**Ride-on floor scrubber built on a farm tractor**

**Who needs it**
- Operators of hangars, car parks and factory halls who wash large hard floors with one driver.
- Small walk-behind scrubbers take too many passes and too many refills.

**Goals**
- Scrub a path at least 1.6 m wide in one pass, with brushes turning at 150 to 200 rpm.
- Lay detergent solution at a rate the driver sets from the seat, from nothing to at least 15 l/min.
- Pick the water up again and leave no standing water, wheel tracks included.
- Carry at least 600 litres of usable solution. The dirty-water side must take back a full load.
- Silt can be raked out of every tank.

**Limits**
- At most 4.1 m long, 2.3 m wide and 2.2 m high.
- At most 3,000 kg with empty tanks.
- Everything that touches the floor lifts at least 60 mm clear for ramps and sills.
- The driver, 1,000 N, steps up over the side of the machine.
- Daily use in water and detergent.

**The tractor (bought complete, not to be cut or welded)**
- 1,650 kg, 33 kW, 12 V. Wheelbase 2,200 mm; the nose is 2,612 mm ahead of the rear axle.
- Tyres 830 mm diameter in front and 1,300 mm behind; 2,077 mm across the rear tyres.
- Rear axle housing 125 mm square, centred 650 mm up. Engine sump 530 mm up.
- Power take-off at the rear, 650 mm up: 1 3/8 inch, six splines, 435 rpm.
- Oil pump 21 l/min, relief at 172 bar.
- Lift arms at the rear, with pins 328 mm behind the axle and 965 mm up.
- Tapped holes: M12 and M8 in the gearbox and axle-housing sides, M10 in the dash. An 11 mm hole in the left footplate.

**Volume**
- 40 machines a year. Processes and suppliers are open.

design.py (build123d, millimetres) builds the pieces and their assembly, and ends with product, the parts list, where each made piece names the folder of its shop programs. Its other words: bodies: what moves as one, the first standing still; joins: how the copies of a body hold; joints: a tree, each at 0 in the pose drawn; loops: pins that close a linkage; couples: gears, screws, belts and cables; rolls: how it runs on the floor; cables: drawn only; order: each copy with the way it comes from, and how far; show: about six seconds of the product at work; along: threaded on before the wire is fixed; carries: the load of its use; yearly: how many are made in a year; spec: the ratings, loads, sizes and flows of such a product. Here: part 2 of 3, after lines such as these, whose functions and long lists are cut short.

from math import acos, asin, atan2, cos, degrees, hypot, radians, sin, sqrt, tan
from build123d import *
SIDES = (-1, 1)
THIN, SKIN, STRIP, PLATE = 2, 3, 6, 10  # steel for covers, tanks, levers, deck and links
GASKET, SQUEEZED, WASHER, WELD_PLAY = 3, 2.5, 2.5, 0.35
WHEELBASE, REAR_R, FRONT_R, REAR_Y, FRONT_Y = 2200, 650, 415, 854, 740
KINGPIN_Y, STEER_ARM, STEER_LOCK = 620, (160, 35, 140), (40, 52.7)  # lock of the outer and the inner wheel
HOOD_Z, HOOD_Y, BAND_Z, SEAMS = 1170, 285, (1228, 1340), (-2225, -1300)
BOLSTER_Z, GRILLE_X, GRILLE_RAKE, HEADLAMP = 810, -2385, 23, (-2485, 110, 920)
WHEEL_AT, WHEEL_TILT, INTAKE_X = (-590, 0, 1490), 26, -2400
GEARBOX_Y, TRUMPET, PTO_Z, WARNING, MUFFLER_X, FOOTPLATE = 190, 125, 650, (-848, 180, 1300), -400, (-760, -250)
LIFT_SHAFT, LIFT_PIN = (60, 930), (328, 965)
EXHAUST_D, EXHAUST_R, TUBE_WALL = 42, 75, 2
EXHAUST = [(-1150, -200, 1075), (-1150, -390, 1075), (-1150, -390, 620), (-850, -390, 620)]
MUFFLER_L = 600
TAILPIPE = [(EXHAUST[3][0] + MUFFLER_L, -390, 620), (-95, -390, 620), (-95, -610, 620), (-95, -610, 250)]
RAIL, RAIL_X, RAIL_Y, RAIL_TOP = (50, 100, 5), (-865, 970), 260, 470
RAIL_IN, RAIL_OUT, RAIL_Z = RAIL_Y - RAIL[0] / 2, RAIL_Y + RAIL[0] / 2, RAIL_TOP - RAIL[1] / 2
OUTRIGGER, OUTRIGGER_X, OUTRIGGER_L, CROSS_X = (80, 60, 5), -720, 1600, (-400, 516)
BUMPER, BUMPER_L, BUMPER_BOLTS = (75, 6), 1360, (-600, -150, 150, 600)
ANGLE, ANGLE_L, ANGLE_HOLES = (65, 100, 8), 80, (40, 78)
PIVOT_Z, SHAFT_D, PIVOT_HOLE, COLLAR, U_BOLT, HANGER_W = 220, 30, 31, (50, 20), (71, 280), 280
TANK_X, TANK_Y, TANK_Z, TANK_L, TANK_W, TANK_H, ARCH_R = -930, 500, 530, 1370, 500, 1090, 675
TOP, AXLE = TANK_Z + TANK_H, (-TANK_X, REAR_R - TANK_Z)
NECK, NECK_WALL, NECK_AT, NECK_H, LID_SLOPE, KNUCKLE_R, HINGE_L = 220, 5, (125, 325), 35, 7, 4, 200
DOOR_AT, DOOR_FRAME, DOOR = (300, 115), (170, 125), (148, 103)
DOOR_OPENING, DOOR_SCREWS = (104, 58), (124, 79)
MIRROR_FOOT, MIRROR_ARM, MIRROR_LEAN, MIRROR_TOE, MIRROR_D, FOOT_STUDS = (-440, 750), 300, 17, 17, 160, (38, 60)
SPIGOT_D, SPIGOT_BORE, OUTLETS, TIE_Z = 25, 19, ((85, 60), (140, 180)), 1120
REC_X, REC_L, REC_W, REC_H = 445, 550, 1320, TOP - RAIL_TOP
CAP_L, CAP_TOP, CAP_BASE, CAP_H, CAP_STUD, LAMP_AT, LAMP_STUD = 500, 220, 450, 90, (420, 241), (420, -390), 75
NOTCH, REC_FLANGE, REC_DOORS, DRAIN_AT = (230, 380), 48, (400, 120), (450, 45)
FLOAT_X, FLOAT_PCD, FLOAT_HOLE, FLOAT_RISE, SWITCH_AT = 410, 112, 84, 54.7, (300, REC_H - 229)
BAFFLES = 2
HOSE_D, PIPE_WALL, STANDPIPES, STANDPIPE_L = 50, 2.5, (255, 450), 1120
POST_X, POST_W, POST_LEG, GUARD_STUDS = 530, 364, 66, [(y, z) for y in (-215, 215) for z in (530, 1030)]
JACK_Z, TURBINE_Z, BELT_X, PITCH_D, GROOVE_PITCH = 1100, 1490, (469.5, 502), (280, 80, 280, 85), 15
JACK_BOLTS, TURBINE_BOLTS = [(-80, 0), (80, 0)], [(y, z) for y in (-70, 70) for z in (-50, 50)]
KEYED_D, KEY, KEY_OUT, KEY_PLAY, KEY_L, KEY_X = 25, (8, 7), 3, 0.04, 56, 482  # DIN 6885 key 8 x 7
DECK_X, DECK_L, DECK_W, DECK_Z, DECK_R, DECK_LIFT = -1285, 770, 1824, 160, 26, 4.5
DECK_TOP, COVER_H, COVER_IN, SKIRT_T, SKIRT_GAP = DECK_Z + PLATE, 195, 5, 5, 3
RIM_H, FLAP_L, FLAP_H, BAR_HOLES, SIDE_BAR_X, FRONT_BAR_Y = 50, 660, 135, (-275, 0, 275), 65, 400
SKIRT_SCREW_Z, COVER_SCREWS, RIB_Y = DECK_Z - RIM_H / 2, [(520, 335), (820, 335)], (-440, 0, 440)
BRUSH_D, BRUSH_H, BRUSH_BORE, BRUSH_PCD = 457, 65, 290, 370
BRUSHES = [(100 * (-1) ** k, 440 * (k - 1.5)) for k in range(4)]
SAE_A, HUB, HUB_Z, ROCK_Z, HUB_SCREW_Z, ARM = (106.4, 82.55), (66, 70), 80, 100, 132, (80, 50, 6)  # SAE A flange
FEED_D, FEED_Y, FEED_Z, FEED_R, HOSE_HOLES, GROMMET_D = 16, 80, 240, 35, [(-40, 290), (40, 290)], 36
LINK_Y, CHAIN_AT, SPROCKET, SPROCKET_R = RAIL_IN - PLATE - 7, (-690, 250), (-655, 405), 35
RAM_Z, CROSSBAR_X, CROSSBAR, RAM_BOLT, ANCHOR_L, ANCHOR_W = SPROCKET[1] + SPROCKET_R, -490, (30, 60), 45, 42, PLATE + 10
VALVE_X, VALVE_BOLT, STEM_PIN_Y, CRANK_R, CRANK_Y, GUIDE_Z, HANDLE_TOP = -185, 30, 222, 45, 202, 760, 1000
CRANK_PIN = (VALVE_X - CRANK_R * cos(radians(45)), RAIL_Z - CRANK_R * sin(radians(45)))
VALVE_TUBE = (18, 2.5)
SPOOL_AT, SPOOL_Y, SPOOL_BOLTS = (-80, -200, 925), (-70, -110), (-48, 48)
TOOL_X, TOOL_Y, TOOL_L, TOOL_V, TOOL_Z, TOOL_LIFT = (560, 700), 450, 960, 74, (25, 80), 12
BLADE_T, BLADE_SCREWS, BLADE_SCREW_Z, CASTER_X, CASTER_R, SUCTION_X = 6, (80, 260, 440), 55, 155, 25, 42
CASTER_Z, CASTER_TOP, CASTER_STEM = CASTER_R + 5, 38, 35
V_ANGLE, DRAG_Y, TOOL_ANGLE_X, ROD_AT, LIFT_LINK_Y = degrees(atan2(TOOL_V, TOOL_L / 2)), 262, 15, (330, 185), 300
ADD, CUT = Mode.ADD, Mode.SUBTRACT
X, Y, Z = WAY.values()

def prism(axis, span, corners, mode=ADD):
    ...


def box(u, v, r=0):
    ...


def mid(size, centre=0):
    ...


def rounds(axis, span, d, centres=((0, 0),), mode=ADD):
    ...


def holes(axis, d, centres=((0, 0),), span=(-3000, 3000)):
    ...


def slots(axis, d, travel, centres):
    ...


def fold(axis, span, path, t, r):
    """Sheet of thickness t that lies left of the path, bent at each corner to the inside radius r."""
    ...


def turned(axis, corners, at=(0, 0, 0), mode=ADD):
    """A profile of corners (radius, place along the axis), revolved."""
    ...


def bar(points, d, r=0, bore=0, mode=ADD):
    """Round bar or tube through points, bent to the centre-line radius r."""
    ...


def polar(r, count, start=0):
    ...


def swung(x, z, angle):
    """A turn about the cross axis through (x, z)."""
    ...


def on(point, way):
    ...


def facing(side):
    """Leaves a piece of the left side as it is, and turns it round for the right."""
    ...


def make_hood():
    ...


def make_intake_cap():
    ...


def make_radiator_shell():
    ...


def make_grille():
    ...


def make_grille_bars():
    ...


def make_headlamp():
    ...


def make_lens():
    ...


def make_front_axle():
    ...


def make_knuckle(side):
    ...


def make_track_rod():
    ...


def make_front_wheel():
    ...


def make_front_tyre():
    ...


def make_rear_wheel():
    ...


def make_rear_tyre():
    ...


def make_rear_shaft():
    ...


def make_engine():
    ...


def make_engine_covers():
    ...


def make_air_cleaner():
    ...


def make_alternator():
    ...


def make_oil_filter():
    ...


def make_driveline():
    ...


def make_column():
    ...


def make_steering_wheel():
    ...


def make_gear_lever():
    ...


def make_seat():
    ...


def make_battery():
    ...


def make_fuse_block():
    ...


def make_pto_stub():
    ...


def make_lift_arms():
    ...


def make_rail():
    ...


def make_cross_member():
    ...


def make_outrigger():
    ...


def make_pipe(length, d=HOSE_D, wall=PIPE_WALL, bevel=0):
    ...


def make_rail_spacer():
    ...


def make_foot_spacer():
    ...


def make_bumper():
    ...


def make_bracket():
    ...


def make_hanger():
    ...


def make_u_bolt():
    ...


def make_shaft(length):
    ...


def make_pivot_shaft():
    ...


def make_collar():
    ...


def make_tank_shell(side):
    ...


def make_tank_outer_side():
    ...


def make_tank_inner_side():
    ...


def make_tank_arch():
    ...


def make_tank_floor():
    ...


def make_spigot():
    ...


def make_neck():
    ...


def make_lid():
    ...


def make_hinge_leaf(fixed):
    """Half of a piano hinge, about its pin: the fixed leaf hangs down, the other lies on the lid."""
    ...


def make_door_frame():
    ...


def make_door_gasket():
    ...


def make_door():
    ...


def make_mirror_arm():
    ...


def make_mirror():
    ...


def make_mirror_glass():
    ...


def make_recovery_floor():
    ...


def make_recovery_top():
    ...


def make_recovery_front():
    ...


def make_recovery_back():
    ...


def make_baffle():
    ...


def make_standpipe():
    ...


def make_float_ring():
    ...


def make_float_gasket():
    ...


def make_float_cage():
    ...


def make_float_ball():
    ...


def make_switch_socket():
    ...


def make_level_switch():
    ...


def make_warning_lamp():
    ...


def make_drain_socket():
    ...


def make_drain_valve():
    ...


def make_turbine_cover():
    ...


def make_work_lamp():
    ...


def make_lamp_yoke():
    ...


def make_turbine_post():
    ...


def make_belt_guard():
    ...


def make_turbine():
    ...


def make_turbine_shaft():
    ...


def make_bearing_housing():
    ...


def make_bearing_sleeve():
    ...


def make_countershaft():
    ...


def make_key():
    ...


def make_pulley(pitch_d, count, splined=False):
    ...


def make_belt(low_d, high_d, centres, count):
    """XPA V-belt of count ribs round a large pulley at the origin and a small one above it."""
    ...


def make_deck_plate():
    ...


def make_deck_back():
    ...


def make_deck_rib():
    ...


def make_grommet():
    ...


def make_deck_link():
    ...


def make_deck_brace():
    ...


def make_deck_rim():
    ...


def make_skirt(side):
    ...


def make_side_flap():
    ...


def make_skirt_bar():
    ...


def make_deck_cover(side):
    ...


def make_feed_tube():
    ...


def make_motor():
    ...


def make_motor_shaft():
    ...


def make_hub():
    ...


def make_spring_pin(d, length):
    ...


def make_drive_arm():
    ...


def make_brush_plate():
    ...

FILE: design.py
def make_brush():
    r, bore = BRUSH_D / 2, BRUSH_BORE / 2
    with BuildPart() as p:
        turned("z", [(bore, 0), (r, 0), (r - 18, BRUSH_H - 20), (r - 10, BRUSH_H - 20), (r - 10, BRUSH_H), (bore, BRUSH_H)])
        holes("z", 8, polar(BRUSH_PCD / 2, 3), (BRUSH_H - 15, BRUSH_H))
    return p.part

# ---- Deck lift and solution control


def make_cylinder():
    with BuildPart() as p:
        prism("x", (0, 20), box(mid(2 * RAM_BOLT + 36), mid(60), 10))
        rounds("x", (20, 170), 56)
        holes("x", 20.2, span=(0, 158))
        holes("x", 16, [(s * RAM_BOLT, 0) for s in SIDES])
    return p.part


def make_piston_rod():
    with BuildPart() as p:
        rounds("x", (CROSSBAR[0], CROSS_X[0] + RAIL[0] / 2 - CROSSBAR_X + 158), 20)
        rounds("x", (-23, CROSSBAR[0]), 16)
    return p.part


def make_crossbar():
    with BuildPart() as p:
        prism("y", mid(2 * RAIL_IN - 8), box(mid(CROSSBAR[0]), mid(CROSSBAR[1])))
        holes("x", 16.5)
        holes("x", 11, [(s * LINK_Y, 0) for s in SIDES])
    return p.part


def make_chain_adjuster():
    with BuildPart() as p:
        rounds("z", (-CROSSBAR[0] - 22, 22), 10)
        prism("z", (22, ANCHOR_L), box(mid(14), mid(14), 2))
    return p.part


def make_chain_anchor():
    with BuildPart() as p:
        prism("z", mid(ANCHOR_W), [(-12, -12, 11), (ANCHOR_L, -8), (ANCHOR_L, 8), (-12, 12, 11)])
        prism("z", mid(PLATE), box((-20, ANCHOR_L - 12), mid(40)), CUT)
        holes("z", 10.5)
    return p.part


def make_sprocket():
    with BuildPart() as p:
        rounds("z", mid(8), 2 * SPROCKET_R + 8)
        holes("z", 10, polar(SPROCKET_R + 0.5, 14))
        rounds("z", mid(14), 46)
        holes("z", 28.1)
    return p.part


def make_sprocket_bush():
    with BuildPart() as p:
        turned("z", box((8.1, 14), (LINK_Y - RAIL_IN, 10)))
    return p.part


def make_feed_valve():
    """Ball valve about its ball; the pad faces +y, the inlet elbow -y, and a tee below feeds two brushes."""
    with BuildPart() as p:
        prism("y", (22, 35), box(mid(2 * VALVE_BOLT + 20), mid(44), 8))
        rounds("y", (-24, 22), 44)
        rounds("z", (-55, 58), 28)
        rounds("y", (-50, 0), SPIGOT_D, [(0, 42)])
        rounds("y", (-45, 0), FEED_D, [(0, -42)])
        rounds("z", (-80, -55), FEED_D)
        Sphere(16.1, mode=CUT)
        holes("z", 16, span=(-49, 50))
        holes("y", 16, [(0, 42)], (-50, 0))
        holes("y", 12, [(0, -42)], (-45, 0))
        holes("z", 12, span=(-80, 0))
        holes("y", 12, span=(0, 35))
        holes("y", 6, [(s * VALVE_BOLT, 0) for s in SIDES])
    return p.part


def make_valve_ball():
    with BuildPart() as p:
        Sphere(16)
        rounds("y", (0, RAIL_OUT + 35 - STEM_PIN_Y + 10), 11.8)
        holes("x", 16)
        holes("z", 5, [(0, RAIL_OUT + 35 - STEM_PIN_Y)])
    return p.part


def make_valve_shaft():
    with BuildPart() as p:
        rounds("y", mid(2 * RAIL_IN - 4), VALVE_TUBE[0])
        holes("y", VALVE_TUBE[0] - 2 * VALVE_TUBE[1])
        holes("z", 5, [(0, s * STEM_PIN_Y) for s in SIDES])
    return p.part


def make_crank():
    with BuildPart() as p:
        prism("y", (-PLATE, 0), box((-CRANK_R - 16, 16), mid(32), 15))
        holes("y", VALVE_TUBE[0] + WELD_PLAY)
        holes("y", 8, [(-CRANK_R, 0)])
    return p.part


def make_handle():
    top, lift = HANDLE_TOP - CRANK_PIN[1], 2 * (RAIL_Z - CRANK_PIN[1])
    with BuildPart() as p:
        fold("x", mid(30), [(140, top), (0, top), (0, -16)], PLATE, 2 * PLATE)
        holes("y", 10.8)
        slots("y", 10.8, lift, [(0, GUIDE_Z - CRANK_PIN[1] - lift / 2)])
    return p.part


def make_shoulder_screw():
    with BuildPart() as p:
        turned("z", [(0, -13), (4, -13), (4, 0), (5, 0), (5, 12), (8, 12), (8, 19), (0, 19)])
    return p.part


def make_spool_valve():
    with BuildPart() as p:
        prism("y", (-12, 0), box(mid(130), mid(80), 8))
        prism("y", (-135, -12), box(mid(66), mid(80), 6))
        holes("y", 13, [(x, 0) for x in SPOOL_BOLTS])
        rounds("y", (-125, -55), 10, [(-55, 30)])
        prism("y", (-95, -85), box((-62, -30), (20, 40)))
    return p.part


def make_spool_lever():
    with BuildPart() as p:
        rounds("y", mid(18), 26)
        rounds("z", (0, 230), 10)
        turned("z", [(0, 230), (12, 230), (16, 275, 10), (0, 278)])
        holes("y", 10.2)
    return p.part


# ---- Squeegees


def vee(out):
    """The line of the rear wall, moved outward."""
    x, y = STRIP + out * cos(radians(V_ANGLE)), TOOL_L / 2 + out * sin(radians(V_ANGLE))
    return [(x, y), (STRIP + TOOL_V + out / cos(radians(V_ANGLE)), 0), (x, -y)]


def rear_screws(out):
    return [Pos(*vee(out)[1], BLADE_SCREW_Z) * Rot(0, 0, s * V_ANGLE) * on((0, s * y, 0), X) for s in SIDES for y in [v + out * tan(radians(V_ANGLE)) for v in BLADE_SCREWS]]


def rear_strip(out, t, span, screw_d):
    with BuildPart() as p:
        fold("z", span, vee(out), t, STRIP + out)
        with Locations(*rear_screws(out)):
            Cylinder(screw_d / 2, 30, mode=CUT)
    return p.part


def front_strip(x, span, screw_d, notches=0):
    with BuildPart() as p:
        prism("x", x, box(mid(TOOL_L), span))
        holes("x", screw_d, [(s * y, BLADE_SCREW_Z) for s in SIDES for y in BLADE_SCREWS])
        if notches:
            slots("x", 8, 20, [((k - (notches - 1) / 2) * TOOL_L / notches, 0) for k in range(notches)])
    return p.part


def make_front_wall():
    return front_strip((0, STRIP), TOOL_Z, 6)


def make_front_blade():
    return front_strip((-BLADE_T, 0), (0, TOOL_Z[1] - 8), 6.6, 8)


def make_front_bar():
    return front_strip((-BLADE_T - SKIN, -BLADE_T), mid(30, BLADE_SCREW_Z), 6.6)


def make_rear_wall():
    return rear_strip(0, STRIP, TOOL_Z, 6)


def make_rear_blade():
    return rear_strip(STRIP, BLADE_T, (0, TOOL_Z[1] - 8), 6.6)


def make_rear_bar():
    return rear_strip(STRIP + BLADE_T, SKIN, mid(30, BLADE_SCREW_Z), 6.6)


def make_tool_top():
    half = [(-32, 270, 50), (-8, TOOL_L / 2, 4), (22, TOOL_L / 2, 4), (TOOL_V + 22, 45, 15), (CASTER_X + 30, 30, 20)]
    with BuildPart() as p:
        prism("z", (0, STRIP), half + [(x, -y, r) for x, y, r in half[::-1]])
        holes("z", HOSE_D - 2 * PIPE_WALL, [(SUCTION_X, 0)])
        holes("z", 13, [(CASTER_X, 0)])
    return p.part


def make_suction_stub():
    return make_pipe(50)


def make_caster_fork():
    with BuildPart() as p:
        prism("y", mid(40), [(-12, -10, 8), (12, -10, 8), (22, CASTER_TOP), (-22, CASTER_TOP)])
        prism("y", mid(30), box(mid(80), (-20, CASTER_R + 4)), CUT)
        rounds("y", mid(40), 8)
        rounds("z", (CASTER_TOP, CASTER_TOP + CASTER_STEM), 12)
    return p.part


def make_caster_wheel():
    with BuildPart() as p:
        turned("y", [(4.1, -14), (CASTER_R, -14, 5), (CASTER_R, 14, 5), (4.1, 14)])
    return p.part


def make_drag_link(side):
    x, z = TOOL_X[side > 0] + TOOL_ANGLE_X, TOOL_Z[1] + STRIP - PIVOT_Z
    with BuildPart() as p:
        prism("y", mid(PLATE), [(-42, 45, 38), (-42, -40, 38), (x - 60, z + 12, 100), (x + 35, z + 12, 10), (x + 35, z + ANGLE[1], 10), (ROD_AT[0], 5, 200)])
        holes("y", PIVOT_HOLE)
        holes("y", SHAFT_D + WELD_PLAY, [(ROD_AT[0], ROD_AT[1] - PIVOT_Z)])
        slots("y", 13, 8, [(x, z + h) for h in ANGLE_HOLES])
    return p.part


def make_lift_rod():
    return make_shaft(2 * LIFT_LINK_Y + 70)


def make_lift_link():
    with BuildPart() as p:
        prism("y", mid(PLATE), box(mid(60), (-30, LINK_L + 30), 29))
        holes("y", PIVOT_HOLE, [(0, 0), (0, LINK_L)])
    return p.part


# ---- Exhaust and fasteners


def make_exhaust_pipe():
    with BuildPart() as p:
        bar(EXHAUST, EXHAUST_D, EXHAUST_R, EXHAUST_D - 2 * TUBE_WALL)
    return p.part


def make_tailpipe():
    with BuildPart() as p:
        bar(TAILPIPE, EXHAUST_D, EXHAUST_R, EXHAUST_D - 2 * TUBE_WALL)
    return p.part


def make_sleeve():
    points = [Vector(EXHAUST[0]) - Y * 22, *EXHAUST[1:3], Vector(EXHAUST[3]) - X * 22]
    with BuildLine() as path:
        FilletPolyline(*points, radius=EXHAUST_R)
    with BuildPart() as p:
        bar(points, EXHAUST_D + 8, EXHAUST_R)
        with Locations(*[path.wire() ^ ((k + 0.5) / 44) for k in range(44)]):
            Cylinder(EXHAUST_D / 2 + 7, 9)
        bar(EXHAUST, EXHAUST_D + 0.6, EXHAUST_R, mode=CUT)
    return p.part


def make_pipe_clamp():
    with BuildPart() as p:
        turned("z", box((EXHAUST_D / 2, EXHAUST_D / 2 + 0.8), mid(26)))
    return p.part


def make_muffler():
    with BuildPart() as p:
        turned("x", [(19, 0), (21, 0), (21, 16), (30, 16, 8), (30, 40, 8), (21, 40), (21, 200), (60, 200, 10), (60, 560, 10), (21, 560), (21, MUFFLER_L), (19, MUFFLER_L)])
        rounds("z", (50, 70), 30, [(MUFFLER_X - EXHAUST[3][0], 0)])
        holes("z", 10, [(MUFFLER_X - EXHAUST[3][0], 0)], (55, 70))
    return p.part


ACROSS_FLATS, HEAD, NUT = {5: 8, 6: 10, 8: 13, 10: 16, 12: 18, 16: 24}, {5: 3.5, 6: 4, 8: 5.3, 10: 6.4, 12: 7.5, 16: 10}, {8: 6.8, 10: 8.4, 12: 10.8, 16: 14.8}


def make_screw(d, length, head="hex"):
    with BuildPart() as p:
        rounds("z", (-length, 0), d)
        if head == "hex":
            prism("z", (0, HEAD[d]), polar(ACROSS_FLATS[d] / sqrt(3), 6))
        elif head == "button":
            turned("z", [(0, 0), (0.875 * d, 0), (0.8 * d, 0.22 * d), (0.35 * d, 0.55 * d), (0, 0.55 * d)])
        elif head == "weld":
            rounds("z", (0, 3), 2.5 * d)
        elif head == "flush":
            turned("z", [(0, 0), (1.12 * d, 0), (0, -1.12 * d)])
    return p.part


def make_nut(d, thin=False):
    with BuildPart() as p:
        prism("z", (0, d / 2 if thin else NUT[d]), polar(ACROSS_FLATS[d] / sqrt(3), 6))
        if not thin:
            turned("z", [(0, NUT[d]), (0.47 * ACROSS_FLATS[d], NUT[d]), (0.4 * ACROSS_FLATS[d], NUT[d] + 0.3 * d), (0, NUT[d] + 0.3 * d)])  # nylon insert
        holes("z", d)
    return p.part


def make_washer():
    with BuildPart() as p:
        turned("z", box((6.5, 12), (0, WASHER)))
    return p.part


# ---- Where the pieces stand

DECK = swung(0, PIVOT_Z, DECK_LIFT) * Pos(DECK_X, 0, 0)
LINKS, DRAG = swung(0, PIVOT_Z, DECK_LIFT), swung(0, PIVOT_Z, -TOOL_LIFT)
HEADS = [DECK * Pos(x, y, 0) for x, y in BRUSHES]
TOOLS = [DRAG * Pos(x, s * TOOL_Y, 0) for x, s in zip(TOOL_X, SIDES)]
ROD = (DRAG * Pos(ROD_AT[0], 0, ROD_AT[1])).position
LINK_L, LINK_LEAN = hypot(LIFT_PIN[0] - ROD.X, LIFT_PIN[1] - ROD.Z), degrees(atan2(LIFT_PIN[0] - ROD.X, LIFT_PIN[1] - ROD.Z))
TANKS, REC = [Pos(TANK_X, s * TANK_Y, TANK_Z) for s in SIDES], Pos(REC_X, 0, RAIL_TOP)

NECKS = [tank * Pos(NECK_AT[0], s * NECK_AT[1], TANK_H) * facing(s) for tank, s in zip(TANKS, SIDES)]
PIN_Y = NECK / 2 + KNUCKLE_R
PINS = [neck * Pos(0, PIN_Y, NECK_H + PIN_Y * tan(radians(LID_SLOPE)) + (THIN + KNUCKLE_R) / cos(radians(LID_SLOPE))) for neck in NECKS]
DOORS = [tank * Plane((0, s * DOOR_AT[0], DOOR_AT[1]), -Y, -X).location for tank, s in zip(TANKS, SIDES)] + [REC * Plane((REC_L, s * REC_DOORS[0], REC_DOORS[1]), Y, X).location for s in SIDES]
FEET = [Pos(MIRROR_FOOT[0], s * MIRROR_FOOT[1], TOP) * Rot(0, 0, -s * MIRROR_TOE) * facing(s) for s in SIDES]
MIRRORS = [foot * Rot(-MIRROR_LEAN, 0, 0) * Pos(0, -PLATE / 2, MIRROR_ARM) * facing(s) for foot, s in zip(FEET, SIDES)]
LAMP, FLOAT, CAP = Pos(REC_X + LAMP_AT[0], LAMP_AT[1], TOP), Pos(REC_X + FLOAT_X, 0, TOP), Pos(REC_X, 0, TOP)
MIRROR_STUDS = [foot * Pos(0, -y, 0) for foot in FEET for y in FOOT_STUDS]
STUDS = [(CAP * Pos(CAP_STUD[0], s * CAP_STUD[1], 0), THIN) for s in SIDES] + [(LAMP * Pos(0, s * LAMP_STUD, 0), 3) for s in SIDES] + [(REC * on((0, y, z), -X), THIN) for y, z in GUARD_STUDS]
DRAINS, SWITCH = [REC * Plane((DRAIN_AT[0], s * REC_W / 2, DRAIN_AT[1]), -X * s, Y * s).location for s in SIDES], REC * on((0, *SWITCH_AT), -X)
BRACKETS = {
    "gearbox": [Pos(OUTRIGGER_X, s * (GEARBOX_Y + WASHER), TANK_Z) * facing(-s) for s in SIDES],
    "foot": [Plane((OUTRIGGER_X, s * TANK_Y, TANK_Z), X * s, -Y * s).location for s in SIDES],
    "tie": [Plane((REC_X, s * TANK_Y, TIE_Z), -Z * s, -X).location for s in SIDES],
    "tool": [DRAG * Pos(x + TOOL_ANGLE_X, s * (DRAG_Y + PLATE / 2), TOOL_Z[1] + STRIP) * facing(-s) for x, s in zip(TOOL_X, SIDES)],
}
bracket_bolts = lambda kind, y=ANGLE[2], way=Y: [place * on((0, y, h), way) for place in BRACKETS[kind] for h in ANGLE_HOLES]
BARS = [DECK * Plane((SIDE_BAR_X, s * (DECK_W / 2 + SKIRT_T + SKIN), SKIRT_SCREW_Z), X, Y * s).location for s in SIDES] + [DECK * Plane((-DECK_L / 2 - SKIRT_T, s * FRONT_BAR_Y, SKIRT_SCREW_Z), Y, -X).location for s in SIDES]
COLLARS = [Plane((x, s * y, z), way, Y).location for x, y, z, way in (
    (0, RAIL_IN + COLLAR[1] / 2, PIVOT_Z, -Z), (ROD.X, LIFT_LINK_Y - 16, ROD.Z, -Z), (ROD.X, LIFT_LINK_Y + 16, ROD.Z, -Z), (LIFT_PIN[0], LIFT_LINK_Y + 16, LIFT_PIN[1], Z)) for s in SIDES]
IDLERS = [on((SPROCKET[0], s * LINK_Y, SPROCKET[1]), -Y * s) for s in SIDES]
ANCHORS = [LINKS * Plane((CHAIN_AT[0], s * LINK_Y, CHAIN_AT[1]), Z, Y * s).location for s in SIDES]
ADJUSTERS = [on((CROSSBAR_X, s * LINK_Y, RAM_Z), -X) for s in SIDES]
POST_BOLTS = [on((POST_X, y, z + h), -X) for z, bolts in ((JACK_Z, JACK_BOLTS), (TURBINE_Z, TURBINE_BOLTS)) for y, h in bolts]
VALVES = [Pos(VALVE_X, s * (RAIL_OUT + 35), RAIL_Z) * facing(s) for s in SIDES]
LEVERS = [Pos(SPOOL_AT) * Pos(-55, y, 30) for y in SPOOL_Y]
FRONT_WHEELS, REAR_WHEELS = [Pos(-WHEELBASE, s * FRONT_Y, FRONT_R) * facing(s) for s in SIDES], [Pos(0, s * REAR_Y, REAR_R) * facing(s) for s in SIDES]
STEERING, BATTERY, POST = Pos(WHEEL_AT) * Rot(0, WHEEL_TILT, 0), Pos(-1052, 0, HOOD_Z - 170), Pos(POST_X + STRIP, 0, 0)
FUSES, BALL_Z = BATTERY * Pos(35, 160, 130), TOP + PLATE + SQUEEZED - 256

if __name__ == "__main__":
    bolt, nut = make_screw, make_nut
    copies = lambda piece, places: [place * piece for place in places]
    assembly = Compound(children=[
        Pos() * make_driveline(),  # Driveline-1
        Pos() * make_engine(),  # Engine-1
        Pos() * make_engine_covers(),  # Manifold-1
        Pos() * make_air_cleaner(),  # Air cleaner-1
        Pos(-1870, -240, 910) * make_alternator(),  # Alternator-1
        Pos(-1660, -200, 958) * make_oil_filter(),  # Oil filter-1
        Pos() * make_hood(),  # Hood-1
        Pos(INTAKE_X, 0, 1510) * make_intake_cap(),  # Intake cap-1
        Pos() * make_radiator_shell(),  # Radiator shell-1
        Pos() * make_grille(),  # Grille-1
        Pos() * make_grille_bars(),  # Grille bars-1
        *copies(make_headlamp(), [Pos(HEADLAMP[0], s * HEADLAMP[1], HEADLAMP[2]) for s in SIDES]),  # Headlamp
        *copies(make_lens(), [Pos(HEADLAMP[0] - 4, s * HEADLAMP[1], HEADLAMP[2]) for s in SIDES]),  # Headlamp lens
        Pos() * make_front_axle(),  # Front axle-1
        Pos(-WHEELBASE, -KINGPIN_Y, FRONT_R) * make_knuckle(-1),  # Left knuckle-1
        Pos(-WHEELBASE, KINGPIN_Y, FRONT_R) * make_knuckle(1),  # Right knuckle-1
        Pos(STEER_ARM[0] - WHEELBASE, 0, FRONT_R + STEER_ARM[2]) * make_track_rod(),  # Track rod-1
        *copies(make_front_wheel(), FRONT_WHEELS),  # Front wheel
        *copies(make_front_tyre(), FRONT_WHEELS),  # Front tyre
        *copies(make_rear_wheel(), REAR_WHEELS),  # Rear wheel
        *copies(make_rear_tyre(), REAR_WHEELS),  # Rear tyre
        Pos(0, 0, REAR_R) * make_rear_shaft(),  # Rear shaft-1
        STEERING * make_column(),  # Steering column-1
        STEERING * make_steering_wheel(),  # Steering wheel-1
        Pos(-685, -50, 900) * make_gear_lever(),  # Gear lever-1
        Pos(0, 0, 1110) * make_seat(),  # Seat-1
        BATTERY * make_battery(),  # Battery-1
        FUSES * make_fuse_block(),  # Fuse block-1
        Pos(0, 0, PTO_Z) * make_pto_stub(),  # PTO stub-1
        Pos(LIFT_SHAFT[0], 0, LIFT_SHAFT[1]) * make_lift_arms(),  # Lift arms-1
        *copies(make_rail(), [Pos(0, s * RAIL_Y, RAIL_Z) for s in SIDES]),  # Rail
        *copies(make_cross_member(), [Pos(x, 0, RAIL_Z) for x in CROSS_X]),  # Cross member
        Pos(OUTRIGGER_X, 0, RAIL_TOP + OUTRIGGER[1] / 2) * make_outrigger(),  # Outrigger-1
        *copies(make_rail_spacer(), [on((SPROCKET[0], s * RAIL_IN, SPROCKET[1]), Y * s) for s in SIDES] + [on((CROSS_X[0] - RAIL[0] / 2, s * RAM_BOLT, RAM_Z), X) for s in SIDES]),  # Rail spacer
        *copies(make_foot_spacer(), [Pos(OUTRIGGER_X, s * (TANK_Y - h), RAIL_TOP) for s in SIDES for h in ANGLE_HOLES]),  # Foot spacer
        Pos(RAIL_X[1], 0, RAIL_TOP) * Rot(180, 0, 0) * make_bumper(),  # Bumper-1
        *copies(make_hanger(), [Pos(0, s * (RAIL_IN - PLATE), PIVOT_Z) * facing(s) for s in SIDES]),  # Hanger
        *copies(make_bracket(), sum(BRACKETS.values(), [])),  # Bracket
        *copies(bolt(12, 30), bracket_bolts("gearbox")),  # Gearbox bolt
        *copies(make_washer(), bracket_bolts("gearbox", 0, -Y)),  # Shim washer
        *copies(bolt(12, 85), bracket_bolts("foot", -OUTRIGGER[1], -Y)),  # Foot bolt
        *copies(nut(12), bracket_bolts("foot")),  # Foot nut
        *copies(bolt(12, 30), bracket_bolts("tie")),  # Tie bolt
        *copies(make_washer(), bracket_bolts("tie", -SKIN, -Y)),  # Tie washer
        *copies(nut(12), bracket_bolts("tie", -SKIN - WASHER, -Y)),  # Tie nut
        *copies(bolt(12, 40), bracket_bolts("tool")),  # Tool bolt
        *copies(make_washer(), bracket_bolts("tool", -PLATE, -Y)),  # Tool washer
        *copies(nut(12), bracket_bolts("tool", -PLATE - WASHER, -Y)),  # Tool nut
        *copies(make_u_bolt(), [Pos(0, s * U_BOLT[1], REAR_R + TRUMPET / 2) for s in SIDES]),  # U-bolt
        *copies(nut(16), [on((k * U_BOLT[0], s * U_BOLT[1], REAR_R - TRUMPET / 2 - PLATE), -Z) for s in SIDES for k in SIDES]),  # U-bolt nut
        Pos(0, 0, PIVOT_Z) * make_pivot_shaft(),  # Pivot shaft-1
        *copies(make_collar(), COLLARS),  # Collar
        *copies(bolt(8, 10, None), [place * on((SHAFT_D / 2 + 10, 0, 0), X) for place in COLLARS]),  # Collar screw
        TANKS[0] * make_tank_shell(-1),  # Left tank shell-1
        TANKS[1] * make_tank_shell(1),  # Right tank shell-1
        *copies(make_tank_outer_side(), [tank * Pos(0, s * (TANK_W - SKIN / 2), 0) for tank, s in zip(TANKS, SIDES)]),  # Tank outer side
        *copies(make_tank_inner_side(), [tank * Pos(0, s * SKIN / 2, 0) for tank, s in zip(TANKS, SIDES)]),  # Tank inner side
        *copies(make_tank_arch(), [Pos(0, s * (TANK_Y + TANK_W / 2), REAR_R) for s in SIDES]),  # Tank arch
        *copies(make_tank_floor(), [tank * Pos(0, 0, SKIN / 2) * Rot(90 - 90 * s, 0, 0) for tank, s in zip(TANKS, SIDES)]),  # Tank floor
        *copies(make_spigot(), [tank * on((x, s * y, 0), -Z) for tank, s in zip(TANKS, SIDES) for x, y in OUTLETS]),  # Spigot
        *copies(make_neck(), NECKS),  # Filler neck
        *copies(make_lid(), [neck * Pos(0, 0, NECK_H) * Rot(LID_SLOPE, 0, 0) for neck in NECKS]),  # Lid
        *copies(make_hinge_leaf(True), PINS),  # Hinge fixed leaf
        *copies(make_hinge_leaf(False), [pin * Rot(LID_SLOPE, 0, 0) for pin in PINS]),  # Hinge lid leaf
        *copies(make_door_frame(), DOORS),  # Door frame
        *copies(make_door_gasket(), [door * Pos(0, 0, PLATE) for door in DOORS]),  # Door gasket
        *copies(make_door(), [door * Pos(0, 0, PLATE + SQUEEZED) for door in DOORS]),  # Door
        *copies(bolt(6, 16, "flush"), [door * Pos(x, y, PLATE + SQUEEZED + STRIP) for door in DOORS for x in mid(DOOR_SCREWS[0]) for y in mid(DOOR_SCREWS[1])]),  # Door screw
        *copies(make_mirror_arm(), FEET),  # Mirror arm
        *copies(make_mirror(), MIRRORS),  # Mirror
        *copies(make_mirror_glass(), MIRRORS),  # Mirror glass
        *copies(bolt(8, 25, "weld"), [place * on((0, 0, -SKIN), -Z) for place in MIRROR_STUDS]),  # Mirror stud
        *copies(nut(8), [place * Pos(0, 0, PLATE) for place in MIRROR_STUDS]),  # Mirror nut
        *copies(bolt(8, 16, "weld"), [place * on((0, 0, -SKIN), -Z) for place, t in STUDS]),  # Stud
        *copies(nut(8), [place * Pos(0, 0, t) for place, t in STUDS]),  # Stud nut
        REC * make_recovery_floor(),  # Recovery floor-1
        REC * make_recovery_front(),  # Recovery front-1
        REC * make_recovery_back(),  # Recovery back-1
        CAP * make_recovery_top(),  # Recovery top-1
        *copies(make_standpipe(), [REC * Pos(STANDPIPES[0], s * STANDPIPES[1], -50) for s in SIDES]),  # Standpipe
        *copies(make_baffle(), [REC * Pos(0, 0, REC_H * (k + 1) / (BAFFLES + 1)) for k in range(BAFFLES)]),  # Baffle
        *copies(bolt(12, 25), [REC * Pos(REC_L + REC_FLANGE / 2, y, SKIN) for y in BUMPER_BOLTS]),  # Bumper bolt
        *copies(nut(12), [REC * on((REC_L + REC_FLANGE / 2, y, -BUMPER[1]), -Z) for y in BUMPER_BOLTS]),  # Bumper nut
        FLOAT * make_float_ring(),  # Float ring-1
        FLOAT * Pos(0, 0, PLATE) * make_float_gasket(),  # Float gasket-1
        FLOAT * Pos(0, 0, PLATE + SQUEEZED) * make_float_cage(),  # Float cage-1
        Pos(REC_X + FLOAT_X, 0, BALL_Z) * make_float_ball(),  # Float ball-1
        *copies(bolt(8, 20), [FLOAT * Pos(x, y, PLATE + SQUEEZED + 9) for x, y in polar(FLOAT_PCD / 2, 4, 45)]),  # Float screw
        SWITCH * make_switch_socket(),  # Switch socket-1
        SWITCH * make_level_switch(),  # Level switch-1
        *copies(make_drain_socket(), DRAINS),  # Drain socket
        *copies(make_drain_valve(), DRAINS),  # Drain valve
        CAP * make_turbine_cover(),  # Turbine cover-1
        LAMP * make_lamp_yoke(),  # Lamp yoke-1
        LAMP * Pos(0, 0, 64) * make_work_lamp(),  # Work lamp-1
        LAMP * Pos(22, 0, 64) * facing(1) * make_lens(),  # Work lamp lens-1
        Pos(POST_X, 0, RAIL_TOP) * make_turbine_post(),  # Turbine post-1
        REC * make_belt_guard(),  # Belt guard-1
        POST * Pos(0, 0, TURBINE_Z) * make_turbine(),  # Turbine-1
        POST * Pos(0, 0, TURBINE_Z) * make_turbine_shaft(),  # Turbine shaft-1
        POST * Pos(0, 0, JACK_Z) * make_bearing_housing(),  # Bearing housing-1
        POST * Pos(0, 0, JACK_Z) * make_bearing_sleeve(),  # Bearing sleeve-1
        *copies(make_washer(), POST_BOLTS),  # Post washer
        *copies(bolt(12, 25), [place * Pos(0, 0, WASHER) for place in POST_BOLTS]),  # Post bolt
        Pos(POST_X, 0, JACK_Z) * make_countershaft(),  # Countershaft-1
        Pos(KEY_X, 0, JACK_Z + KEYED_D / 2 + KEY_OUT) * make_key(),  # Key-1
        Pos(BELT_X[0], 0, PTO_Z) * make_pulley(PITCH_D[0], 2, True),  # PTO pulley-1
        Pos(BELT_X[0], 0, JACK_Z) * make_pulley(PITCH_D[1], 2),  # Small pulley-1
        Pos(BELT_X[1], 0, JACK_Z) * make_pulley(PITCH_D[2], 1),  # Large pulley-1
        Pos(BELT_X[1], 0, TURBINE_Z) * make_pulley(PITCH_D[3], 1),  # Turbine pulley-1
        Pos(BELT_X[0], 0, PTO_Z) * make_belt(*PITCH_D[:2], JACK_Z - PTO_Z, 2),  # PTO belt-1
        Pos(BELT_X[1], 0, JACK_Z) * make_belt(*PITCH_D[2:], TURBINE_Z - JACK_Z, 1),  # Turbine belt-1
        DECK * Pos(0, 0, DECK_Z) * make_deck_plate(),  # Deck plate-1
        DECK * Pos(DECK_L / 2, 0, 0) * make_deck_back(),  # Deck back-1
        *copies(make_deck_rib(), [DECK * Pos(0, y, DECK_TOP) for y in RIB_Y]),  # Deck rib
        *copies(make_grommet(), [DECK * Pos(DECK_L / 2, y, z) for y, z in HOSE_HOLES]),  # Grommet
        *copies(make_deck_link(), [LINKS * Pos(0, s * LINK_Y, PIVOT_Z) for s in SIDES]),  # Deck link
        LINKS * Pos(0, 0, PIVOT_Z - 30) * make_deck_brace(),  # Deck brace-1
        *copies(make_deck_rim(), [DECK * Pos(0, 0, SKIRT_SCREW_Z) * Rot(90 + 90 * s, 0, 0) for s in SIDES]),  # Deck rim
        *copies(make_feed_tube(), [DECK * Pos(0, y + FEED_Y, 0) for x, y in BRUSHES]),  # Feed tube
        DECK * make_skirt(-1),  # Left skirt-1
        DECK * make_skirt(1),  # Right skirt-1
        *copies(make_side_flap(), [DECK * Pos(SIDE_BAR_X, s * (DECK_W / 2 + SKIRT_T + SKIN / 2), SKIRT_SCREW_Z) for s in SIDES]),  # Side flap
        *copies(make_skirt_bar(), BARS),  # Skirt bar
        *copies(bolt(8, 20, "button"), [place * Pos(x, 0, SKIN) for place in BARS[:2] for x in BAR_HOLES]),  # Flap screw
        *copies(bolt(8, 16, "button"), [place * Pos(x, 0, SKIN) for place in BARS[2:] for x in BAR_HOLES]),  # Skirt screw
        DECK * Pos(0, 0, DECK_TOP) * make_deck_cover(-1),  # Left deck cover-1
        DECK * Pos(0, 0, DECK_TOP) * make_deck_cover(1),  # Right deck cover-1
        *copies(bolt(8, 12), [DECK * on((DECK_L / 2 + SKIN, s * y, z), X) for s in SIDES for y, z in COVER_SCREWS]),  # Cover screw
        *copies(make_motor(), [head * Pos(0, 0, DECK_TOP) for head in HEADS]),  # Brush motor
        *copies(make_motor_shaft(), [head * Pos(0, 0, DECK_TOP) for head in HEADS]),  # Motor shaft
        *copies(bolt(12, 40), [head * Pos(x, 0, DECK_TOP + 14) for head in HEADS for x in mid(SAE_A[0])]),  # Motor bolt
        *copies(nut(12), [head * on((x, 0, DECK_Z), -Z) for head in HEADS for x in mid(SAE_A[0])]),  # Motor nut
        *copies(make_hub(), [head * Pos(0, 0, HUB_Z) * Rot(0, 0, 90) for head in HEADS]),  # Hub
        *copies(bolt(8, 16, None), [head * on((0, KEYED_D / 2 + KEY_OUT + 16, HUB_SCREW_Z), Y) for head in HEADS]),  # Hub screw
        *copies(make_spring_pin(12, 90), [head * on((0, 0, ROCK_Z), X) for head in HEADS]),  # Rocker pin
        *copies(make_drive_arm(), [head * Pos(0, 0, BRUSH_H + STRIP) * Rot(0, 0, 90) for head in HEADS]),  # Drive arm
        *copies(make_brush_plate(), [head * Pos(0, 0, BRUSH_H) for head in HEADS]),  # Brush plate
        *copies(make_brush(), HEADS),  # Brush

        *copies(bolt(8, 20), [head * Pos(x, y, BRUSH_H + STRIP) for head in HEADS for x, y in polar(BRUSH_PCD / 2, 3)]),  # Brush screw
        Pos(CROSS_X[0] + RAIL[0] / 2, 0, RAM_Z) * make_cylinder(),  # Lift cylinder-1
        Pos(CROSSBAR_X, 0, RAM_Z) * make_piston_rod(),  # Piston rod-1
        *copies(bolt(16, 70), [on((CROSS_X[0] - RAIL[0] / 2, s * RAM_BOLT, RAM_Z), -X) for s in SIDES]),  # Cylinder bolt
        Pos(CROSSBAR_X + CROSSBAR[0] / 2, 0, RAM_Z) * make_crossbar(),  # Crossbar-1
        on((CROSSBAR_X, 0, RAM_Z), -X) * nut(16),  # Rod nut-1
        *copies(make_chain_adjuster(), ADJUSTERS),  # Chain adjuster
        *copies(nut(10), ADJUSTERS + [place * on((0, 0, -CROSSBAR[0]), -Z) for place in ADJUSTERS]),  # Adjuster nut
        *copies(make_chain_anchor(), ANCHORS),  # Chain anchor
        *copies(bolt(10, 35), [place * Pos(0, 0, ANCHOR_W / 2) for place in ANCHORS]),  # Anchor bolt
        *copies(nut(10), [place * on((0, 0, -ANCHOR_W / 2), -Z) for place in ANCHORS]),  # Anchor nut
        *copies(make_sprocket(), IDLERS),  # Sprocket
        *copies(make_sprocket_bush(), IDLERS),  # Sprocket bush
        *copies(bolt(16, 100), [place * Pos(0, 0, 10) for place in IDLERS]),  # Sprocket bolt
        *copies(nut(16), [place * on((0, 0, LINK_Y - RAIL_OUT), -Z) for place in IDLERS]),  # Sprocket nut
        *copies(make_feed_valve(), VALVES),  # Feed valve
        *copies(make_valve_ball(), VALVES),  # Valve ball
        *copies(bolt(5, 20), [valve * on((x, 22, 0), -Y) for valve in VALVES for x in mid(2 * VALVE_BOLT)]),  # Valve screw
        Pos(VALVE_X, 0, RAIL_Z) * make_valve_shaft(),  # Valve shaft-1
        *copies(make_spring_pin(5, 18), [Pos(VALVE_X, s * STEM_PIN_Y, RAIL_Z) for s in SIDES]),  # Stem pin
        Pos(VALVE_X, CRANK_Y, RAIL_Z) * Rot(0, -45, 0) * make_crank(),  # Crank-1
        Pos(CRANK_PIN[0], CRANK_Y + 1, CRANK_PIN[1]) * make_handle(),  # Solution handle-1
        *copies(make_shoulder_screw(), [on((CRANK_PIN[0], CRANK_Y, z), Y) for z in (CRANK_PIN[1], GUIDE_Z)]),  # Shoulder screw
        Pos(SPOOL_AT) * make_spool_valve(),  # Spool valve-1
        *copies(make_spool_lever(), LEVERS),  # Spool lever
        *copies(bolt(12, 25), [Pos(SPOOL_AT) * on((x, -12, 0), -Y) for x in SPOOL_BOLTS]),  # Spool bolt
        DRAG * Pos(0, -DRAG_Y, PIVOT_Z) * make_drag_link(-1),  # Left drag link-1
        DRAG * Pos(0, DRAG_Y, PIVOT_Z) * make_drag_link(1),  # Right drag link-1
        Pos(ROD) * make_lift_rod(),  # Lift rod-1
        *copies(make_lift_link(), [Pos(ROD + Y * s * LIFT_LINK_Y) * Rot(0, LINK_LEAN, 0) for s in SIDES]),  # Lift link
        *copies(make_tool_top(), [tool * Pos(0, 0, TOOL_Z[1]) for tool in TOOLS]),  # Squeegee top
        *copies(make_front_wall(), TOOLS),  # Squeegee front wall
        *copies(make_rear_wall(), TOOLS),  # Squeegee rear wall
        *copies(make_suction_stub(), [tool * Pos(SUCTION_X, 0, TOOL_Z[1] + STRIP) for tool in TOOLS]),  # Suction stub
        *copies(make_front_blade(), TOOLS),  # Front blade
        *copies(make_rear_blade(), TOOLS),  # Rear blade
        *copies(make_front_bar(), TOOLS),  # Front clamp bar
        *copies(make_rear_bar(), TOOLS),  # Rear clamp bar
        *copies(bolt(6, 16), [tool * on((-BLADE_T - SKIN, s * y, BLADE_SCREW_Z), -X) for tool in TOOLS for s in SIDES for y in BLADE_SCREWS]),  # Front blade screw
        *copies(bolt(6, 16), [tool * place for tool in TOOLS for place in rear_screws(STRIP + BLADE_T + SKIN)]),  # Rear blade screw
        *copies(make_caster_fork(), [tool * Pos(CASTER_X, 0, CASTER_Z) for tool in TOOLS]),  # Caster fork
        *copies(make_caster_wheel(), [tool * Pos(CASTER_X, 0, CASTER_Z) for tool in TOOLS]),  # Caster wheel
        *copies(nut(12), [tool * Pos(CASTER_X, 0, TOOL_Z[1] + STRIP) for tool in TOOLS]),  # Caster nut
        *copies(nut(12, True), [tool * on((CASTER_X, 0, TOOL_Z[1]), -Z) for tool in TOOLS]),  # Caster jam nut
        Pos() * make_exhaust_pipe(),  # Exhaust pipe-1
        Pos() * make_tailpipe(),  # Tailpipe-1
        Pos() * make_sleeve(),  # Exhaust sleeve-1
        *copies(make_pipe_clamp(), [on(EXHAUST[0], Y), on(EXHAUST[3], X)]),  # Pipe clamp
        Pos(EXHAUST[3]) * make_muffler(),  # Muffler-1
        Pos(MUFFLER_X, EXHAUST[3][1], 700) * bolt(10, 20),  # Muffler bolt-1
        on(WARNING, X) * make_warning_lamp(),  # Warning lamp-1
    ])

# ---- The product

STEEL, WHITE, GREY, DARK, BLACK, ZINC = "mild steel S235", "white paint", "#d0d1d3 paint", "#55565a paint", "black paint", "zinc steel"
TRACTOR = "farm tractor, 2WD, 33 kW diesel, 12 V, with brakes, hydrostatic steering, PTO, 21 l/min pump and a hydraulic lift cylinder that is self-locking by its check valve"
STAINLESS, S355 = "stainless steel", "structural steel S355"
UP, DOWN, AHEAD, BEHIND, LEFT, RIGHT = Z, -Z, -X, X, -Y, Y


def made(finish, *names, material=STEEL):
    return {name: {"folder": name.lower().replace(" ", "_"), "material": material, "finish": finish} for name in names}


def bought(what, finish, kg, *threads, material="steel"):
    return {"bought": what, "finish": finish, "material": material, "grams": 1000 * kg, "threads": list(threads)}


def thread(d, start, way, length, male=False):
    pitch = {8: 1.25, 10: 1.5, 12: 1.75, 16: 2, 21.3: 1.81, 60: 2.2}[d]
    return {"male": male, "d": d, "pitch": pitch, "from": Vector(start), "to": Vector(start) + way * length}


def n(name, *numbers):
    """Copies by their numbers; one range gives a run of them."""
    return [f"{name}-{k}" for k in (numbers[0] if numbers and isinstance(numbers[0], range) else numbers or (1,))]


def one(*names):
    return [f"{name}-1" for name in names]


def both(*names):
    return [f"{name}-{k}" for name in names for k in (1, 2)]


def of(k, *names):
    return [f"{name}-{k}" for name in names]


def run(name, count, k=1):
    """The k-th set of count copies."""
    return [f"{name}-{i}" for i in range(count * (k - 1) + 1, count * k + 1)]


def spot(place, *point):
    return (place * Pos(*point)).position


def toward(place, way):
    return spot(place, *way) - place.position


def put(copies, way=None, travel=0):
    return {"put": copies} | ({"from": way, "travel": travel} if way else {})


def led(copies, *moves):
    return {"put": copies, "path": moves}


def group(name, *steps):
    return {"group": name, "steps": steps}


def joined(how, firsts, *seconds):
    return [[a, b, how] for a in firsts for b in seconds]


def hinge(name, on_body, at, axis, span=None, **more):
    return {"name": name, "type": "hinge", "on": on_body, "moves": name, "at": at, "axis": axis} | ({"range": span} if span else {}) | more


def line(d, finish, *through):
    return {"d": d, "finish": finish, "through": through}


TRACTOR_PIECES = {
    "Driveline": ("#c4c5c7 paint", 690), "Engine": ("#2a2627 paint", 290), "Manifold": ("#b4b5b8 paint", 12), "Air cleaner": ("#a8a9ac paint", 4), "Alternator": ("#77787b paint", 5),
    "Oil filter": (GREY, 1), "Hood": (WHITE, 70), "Intake cap": (DARK, 1), "Radiator shell": (WHITE, 35), "Grille": ("#333132 paint", 4), "Grille bars": ("#bcbdc0 paint", 1),
    "Headlamp": ("#a8a9ac paint", 1), "Headlamp lens": ("clear", 0.2), "Front axle": (GREY, 130), "Left knuckle": (GREY, 4), "Right knuckle": (GREY, 4), "Track rod": (GREY, 4),
    "Front wheel": (GREY, 20), "Front tyre": ("#97989b rubber", 16), "Rear wheel": (GREY, 50), "Rear tyre": ("#909194 rubber", 55), "Rear shaft": (GREY, 45), "Steering column": (BLACK, 4),
    "Steering wheel": ("black plastic", 2), "Gear lever": ("#77787b paint", 2), "Seat": ("black plastic", 14), "Battery": ("black plastic", 24), "PTO stub": ("steel", 2), "Lift arms": (GREY, 18),
}
PAIRED = ("Headlamp", "Headlamp lens", "Front wheel", "Front tyre", "Rear wheel", "Rear tyre")
TRACTOR_MATERIALS = {"Driveline": "cast iron", "Engine": "cast iron", "Manifold": "cast iron", "Headlamp lens": "glass", "Front tyre": "rubber", "Rear tyre": "rubber", "Steering wheel": "PP", "Seat": "PVC", "Battery": "PP"}
TRACTOR_THREADS = {
    "Driveline": [thread(12, (OUTRIGGER_X, s * GEARBOX_Y, TANK_Z + h), -Y * s, 25) for s in SIDES for h in ANGLE_HOLES]
    + [thread(12, Vector(SPOOL_AT) + X * x, Y, 20) for x in SPOOL_BOLTS] + [thread(8, (CRANK_PIN[0], CRANK_Y, GUIDE_Z), -Y, 16)],
    "Hood": [thread(10, WARNING, -X, 15)],
}
MOTOR = "hydraulic orbit motor, 118 cm3, 175 bar, SAE A flange, 25 mm keyed shaft with high-pressure seal"
TURBINE = "belt-driven regenerative vacuum turbine, 5000 rpm, 3 kW, 290 m3/h, with 0.15 bar relief valve and silencer"
CYLINDER, SPOOLS = "hydraulic cylinder 40/20 x 80, front flange, M16 rod end, 175 bar, with lock-off valve", "two-spool hydraulic valve, 40 l/min, with detents and restrictor"
BALL_VALVE, SHUT_OFF, IDLER = "brass ball valve 1/2 inch with long stem and hose tails", "caged float shut-off, 50 mm", "idler sprocket 10B, 14 teeth, on a ball bearing"
HINGE, MIRROR, WORK_LAMP = "weld-on piano hinge 200 x 64", "round mirror 160 mm with clamp", "work lamp 12 V 55 W with switch and yoke"
BEARINGS, CASTER = "flanged double ball-bearing unit, 25 mm, with clamp sleeve", "swivel caster 50 mm, stem M12 x 35"
NUTS = {
    "ISO7040 M8": ("Stud nut", "Mirror nut"), "ISO7040 M10": ("Adjuster nut", "Anchor nut"), "ISO7040 M12": ("Foot nut", "Bumper nut", "Caster nut", "Tie nut", "Tool nut", "Motor nut"),
    "ISO7040 M16": ("U-bolt nut", "Sprocket nut", "Rod nut"), "ISO4035 M12": ("Caster jam nut",), "ISO7089 M12": ("Shim washer", "Tie washer", "Tool washer", "Post washer"),
}
BOLTS = {"ISO4017 M10x35": ("Anchor bolt",), "ISO4017 M12x25": ("Bumper bolt",), "ISO4017 M12x30": ("Tie bolt",), "ISO4017 M12x40": ("Tool bolt", "Motor bolt"), "ISO4017 M12x85": ("Foot bolt",), "ISO4017 M16x100": ("Sprocket bolt",)}
SCREWS = {
    "ISO4017 M5x20 A2": ("Valve screw",), "ISO4017 M6x16 A2": ("Front blade screw", "Rear blade screw"), "ISO4017 M8x12": ("Cover screw",), "ISO4017 M8x20 A2": ("Float screw", "Brush screw"),
    "ISO4017 M10x20": ("Muffler bolt",), "ISO4017 M12x25": ("Post bolt", "Spool bolt"), "ISO4017 M12x30": ("Gearbox bolt",), "ISO4017 M16x70": ("Cylinder bolt",),
    "ISO4026 M8x10": ("Collar screw",), "ISO4026 M8x16 A2": ("Hub screw",), "ISO7380 M8x16 A2": ("Skirt screw",), "ISO7380 M8x20 A2": ("Flap screw",), "ISO10642 M6x16 A2": ("Door screw",),
}
pieces = {
    **{name: bought(TRACTOR, *look, *TRACTOR_THREADS.get(name, ()), material=TRACTOR_MATERIALS.get(name, "steel")) for name, look in TRACTOR_PIECES.items()},
    **{name: {"bought": size} for size, names in (NUTS | BOLTS).items() for name in names},
    **{name: {"bought": f"{size} with locking patch"} for size, names in SCREWS.items() for name in names},
    **made(WHITE, "Left tank shell", "Right tank shell", "Tank outer side", "Tank inner side", "Tank arch", "Tank floor", "Spigot", "Filler neck", "Door frame", "Recovery floor", "Recovery front",
           "Recovery back", "Recovery top", "Baffle", "Standpipe", "Float ring", "Turbine cover", "Belt guard", "Bracket"),
    **made(GREY, "Lid", "Door", "Left deck cover", "Right deck cover", "Side flap", "Skirt bar", "Rail spacer", "Foot spacer", "Bumper", "Turbine post"),
    **made(GREY, "Rail", "Cross member", "Outrigger", "Hanger", material=S355),
    **made(DARK, "Deck plate", "Deck rib", "Deck brace", "Deck rim", "Feed tube", "Drive arm", "Brush plate", "Lift rod", "Lift link", "Squeegee top", "Squeegee front wall", "Squeegee rear wall", "Suction stub", "Exhaust pipe", "Tailpipe"),
    **made(DARK, "Deck back", "Deck link", "Crossbar", "Left drag link", "Right drag link", material=S355),
    **made(BLACK, "Valve shaft", "Crank"),
    **made(BLACK, "Mirror arm", "Solution handle", material=S355),
    **made(ZINC, "Front clamp bar", "Rear clamp bar"),
    **made(ZINC, "Pivot shaft", "Countershaft", "Hub", material="steel C45"),
    **made(ZINC, "Collar", material="free-cutting steel 11SMnPb30"),
    **made("black rubber", "Door gasket", "Float gasket", material="rubber EPDM"),
    **made("#c8c9cb rubber", "Left skirt", "Right skirt", material="rubber EPDM"),
    **made("#b98a4e rubber", "Front blade", "Rear blade", material="rubber NR"),
    "U-bolt": bought("square U-bolt M16, 126 x 165", ZINC, 0.8, *[thread(16, (s * U_BOLT[0], 0, -165), Z, 60, True) for s in SIDES]),
    **{name: bought(f"weld screw M8 x {length} with a watertight ring projection", "steel", 0.013, thread(8, (0, 0, -length), Z, length - SKIN, True)) for name, length in (("Stud", 16), ("Mirror stud", 25))},
    "Fuse block": bought("battery terminal clamp with a two-way fuse block, 12 V, 10 A and 3 A", "black plastic", 0.08, material="PA6"), "Grommet": bought("grommet 36 x 10, bore 22", "black rubber", 0.015, material="rubber NBR"),
    "Hinge fixed leaf": bought(HINGE, WHITE, 0.12), "Hinge lid leaf": bought(HINGE, GREY, 0.1),
    "Mirror": bought(MIRROR, GREY, 0.3), "Mirror glass": bought(MIRROR, "chrome", 0.1, material="glass"),
    "Float cage": bought(SHUT_OFF, "grey plastic", 0.6, material="PP"), "Float ball": bought(SHUT_OFF, "white plastic", 0.04, material="PP"),
    "Level switch": bought("float level switch 12 V 2 A, 1/2 inch NPT", "white plastic", 0.08, thread(21.3, (0, 0, 12), Z, 16, True), material="PP"),
    "Switch socket": bought("weld-on half coupling, 1/2 inch NPT", WHITE, 0.05, thread(21.3, (0, 0, 24), -Z, 24)),
    "Warning lamp": bought("red warning lamp 12 V 5 W with flasher", "red plastic", 0.06, thread(10, (0, 0, 0), -Z, 12, True), material="PC"),
    "Drain socket": bought("weld-on half coupling, 2 inch NPT", WHITE, 0.3, thread(60, (0, 0, 30), -Z, 30)),
    "Drain valve": bought("gate valve, 2 inch NPT", "brass", 2, thread(60, (0, 0, 8), Z, 25, True), material="brass"),
    "Work lamp": bought(WORK_LAMP, BLACK, 0.5), "Lamp yoke": bought(WORK_LAMP, GREY, 0.2), "Work lamp lens": bought(WORK_LAMP, "clear", 0.1, material="glass"),
    "Turbine": bought(TURBINE, "aluminium", 24, *[thread(12, (0, y, z), X, 20) for y, z in TURBINE_BOLTS], material="aluminium"), "Turbine shaft": bought(TURBINE, "steel", 0.6),
    "Bearing housing": bought(BEARINGS, DARK, 3, *[thread(12, (0, y, z), X, 18) for y, z in JACK_BOLTS]), "Bearing sleeve": bought(BEARINGS, "steel", 0.7),
    "Key": bought("parallel key DIN 6885 A 8 x 7 x 56", "steel", 0.02),
    "PTO pulley": bought("V-pulley SPA 280, two grooves, taper clamp bush 1 3/8 inch six-spline", "blackened steel", 6), "Large pulley": bought("V-pulley SPA 280, taper clamp bush 25", "blackened steel", 5),
    "Small pulley": bought("V-pulley SPA 80, two grooves, taper clamp bush 25", "blackened steel", 0.6), "Turbine pulley": bought("V-pulley SPA 85, taper clamp bush 25", "blackened steel", 0.7),
    "PTO belt": bought("banded cogged V-belt 2/XPA 1482", "black rubber", 0.4, material="rubber"), "Turbine belt": bought("cogged V-belt XPA 1382", "black rubber", 0.16, material="rubber"),
    "Brush motor": bought(MOTOR, BLACK, 6), "Motor shaft": bought(MOTOR, "steel", 0.8),
    "Rocker pin": bought("spring pin ISO 8752 12 x 90 A2", STAINLESS, 0.05, material=STAINLESS), "Stem pin": bought("spring pin ISO 8752 5 x 18 A2", STAINLESS, 0.002, material=STAINLESS),
    "Brush": bought("disc scrub brush 457 mm, nylon bristles, three M8 inserts", "#3a3a3c plastic", 3, *[thread(8, (x, y, BRUSH_H), -Z, 15) for x, y in polar(BRUSH_PCD / 2, 3)], material="PA6"),
    "Lift cylinder": bought(CYLINDER, BLACK, 3, *[thread(16, (0, s * RAM_BOLT, 0), X, 20) for s in SIDES]), "Piston rod": bought(CYLINDER, "chrome", 0.8, thread(16, (-23, 0, 0), X, 30, True)),
    "Chain adjuster": bought("threaded anchor M10 for 10B roller chain", ZINC, 0.07, thread(10, (0, 0, 22), -Z, CROSSBAR[0] + 44, True)),
    "Sprocket": bought(IDLER, "blackened steel", 0.25), "Sprocket bush": bought(IDLER, "steel", 0.08), "Chain anchor": bought("clevis anchor for 10B roller chain", ZINC, 0.09),
    "Feed valve": bought(BALL_VALVE, "brass", 0.7, material="brass"), "Valve ball": bought(BALL_VALVE, "chrome", 0.2, material="brass"),
    "Shoulder screw": bought("shoulder screw ISO 7379 10 x 12, M8, with locking patch", "blackened steel", 0.02, thread(8, (0, 0, 0), -Z, 13, True)),
    "Spool valve": bought(SPOOLS, BLACK, 5), "Spool lever": bought(SPOOLS, BLACK, 0.2),
    "Caster fork": bought(CASTER, ZINC, 0.25, thread(12, (0, 0, CASTER_TOP), Z, CASTER_STEM, True)), "Caster wheel": bought(CASTER, "grey plastic", 0.1, material="PA6"),
    "Exhaust sleeve": bought("ribbed glass-fibre exhaust sleeve, 42 mm bore", "black fabric", 0.4, material="glass-fibre fabric"), "Pipe clamp": bought("stainless band clamp 42 mm", STAINLESS, 0.025) | {"flexible": True},
    "Muffler": bought("diesel muffler, 42 mm, with weld ends", "steel", 5, thread(10, (MUFFLER_X - EXHAUST[3][0], 0, 70), -Z, 15)),
}

HANDS, FOUR = ((1, "left", -1), (2, "right", 1)), range(1, 5)
SHELLS, DRAG_LINKS, SKIRTS, COVERS = [one(f"Left {name}", f"Right {name}") for name in ("tank shell", "drag link", "skirt", "deck cover")]
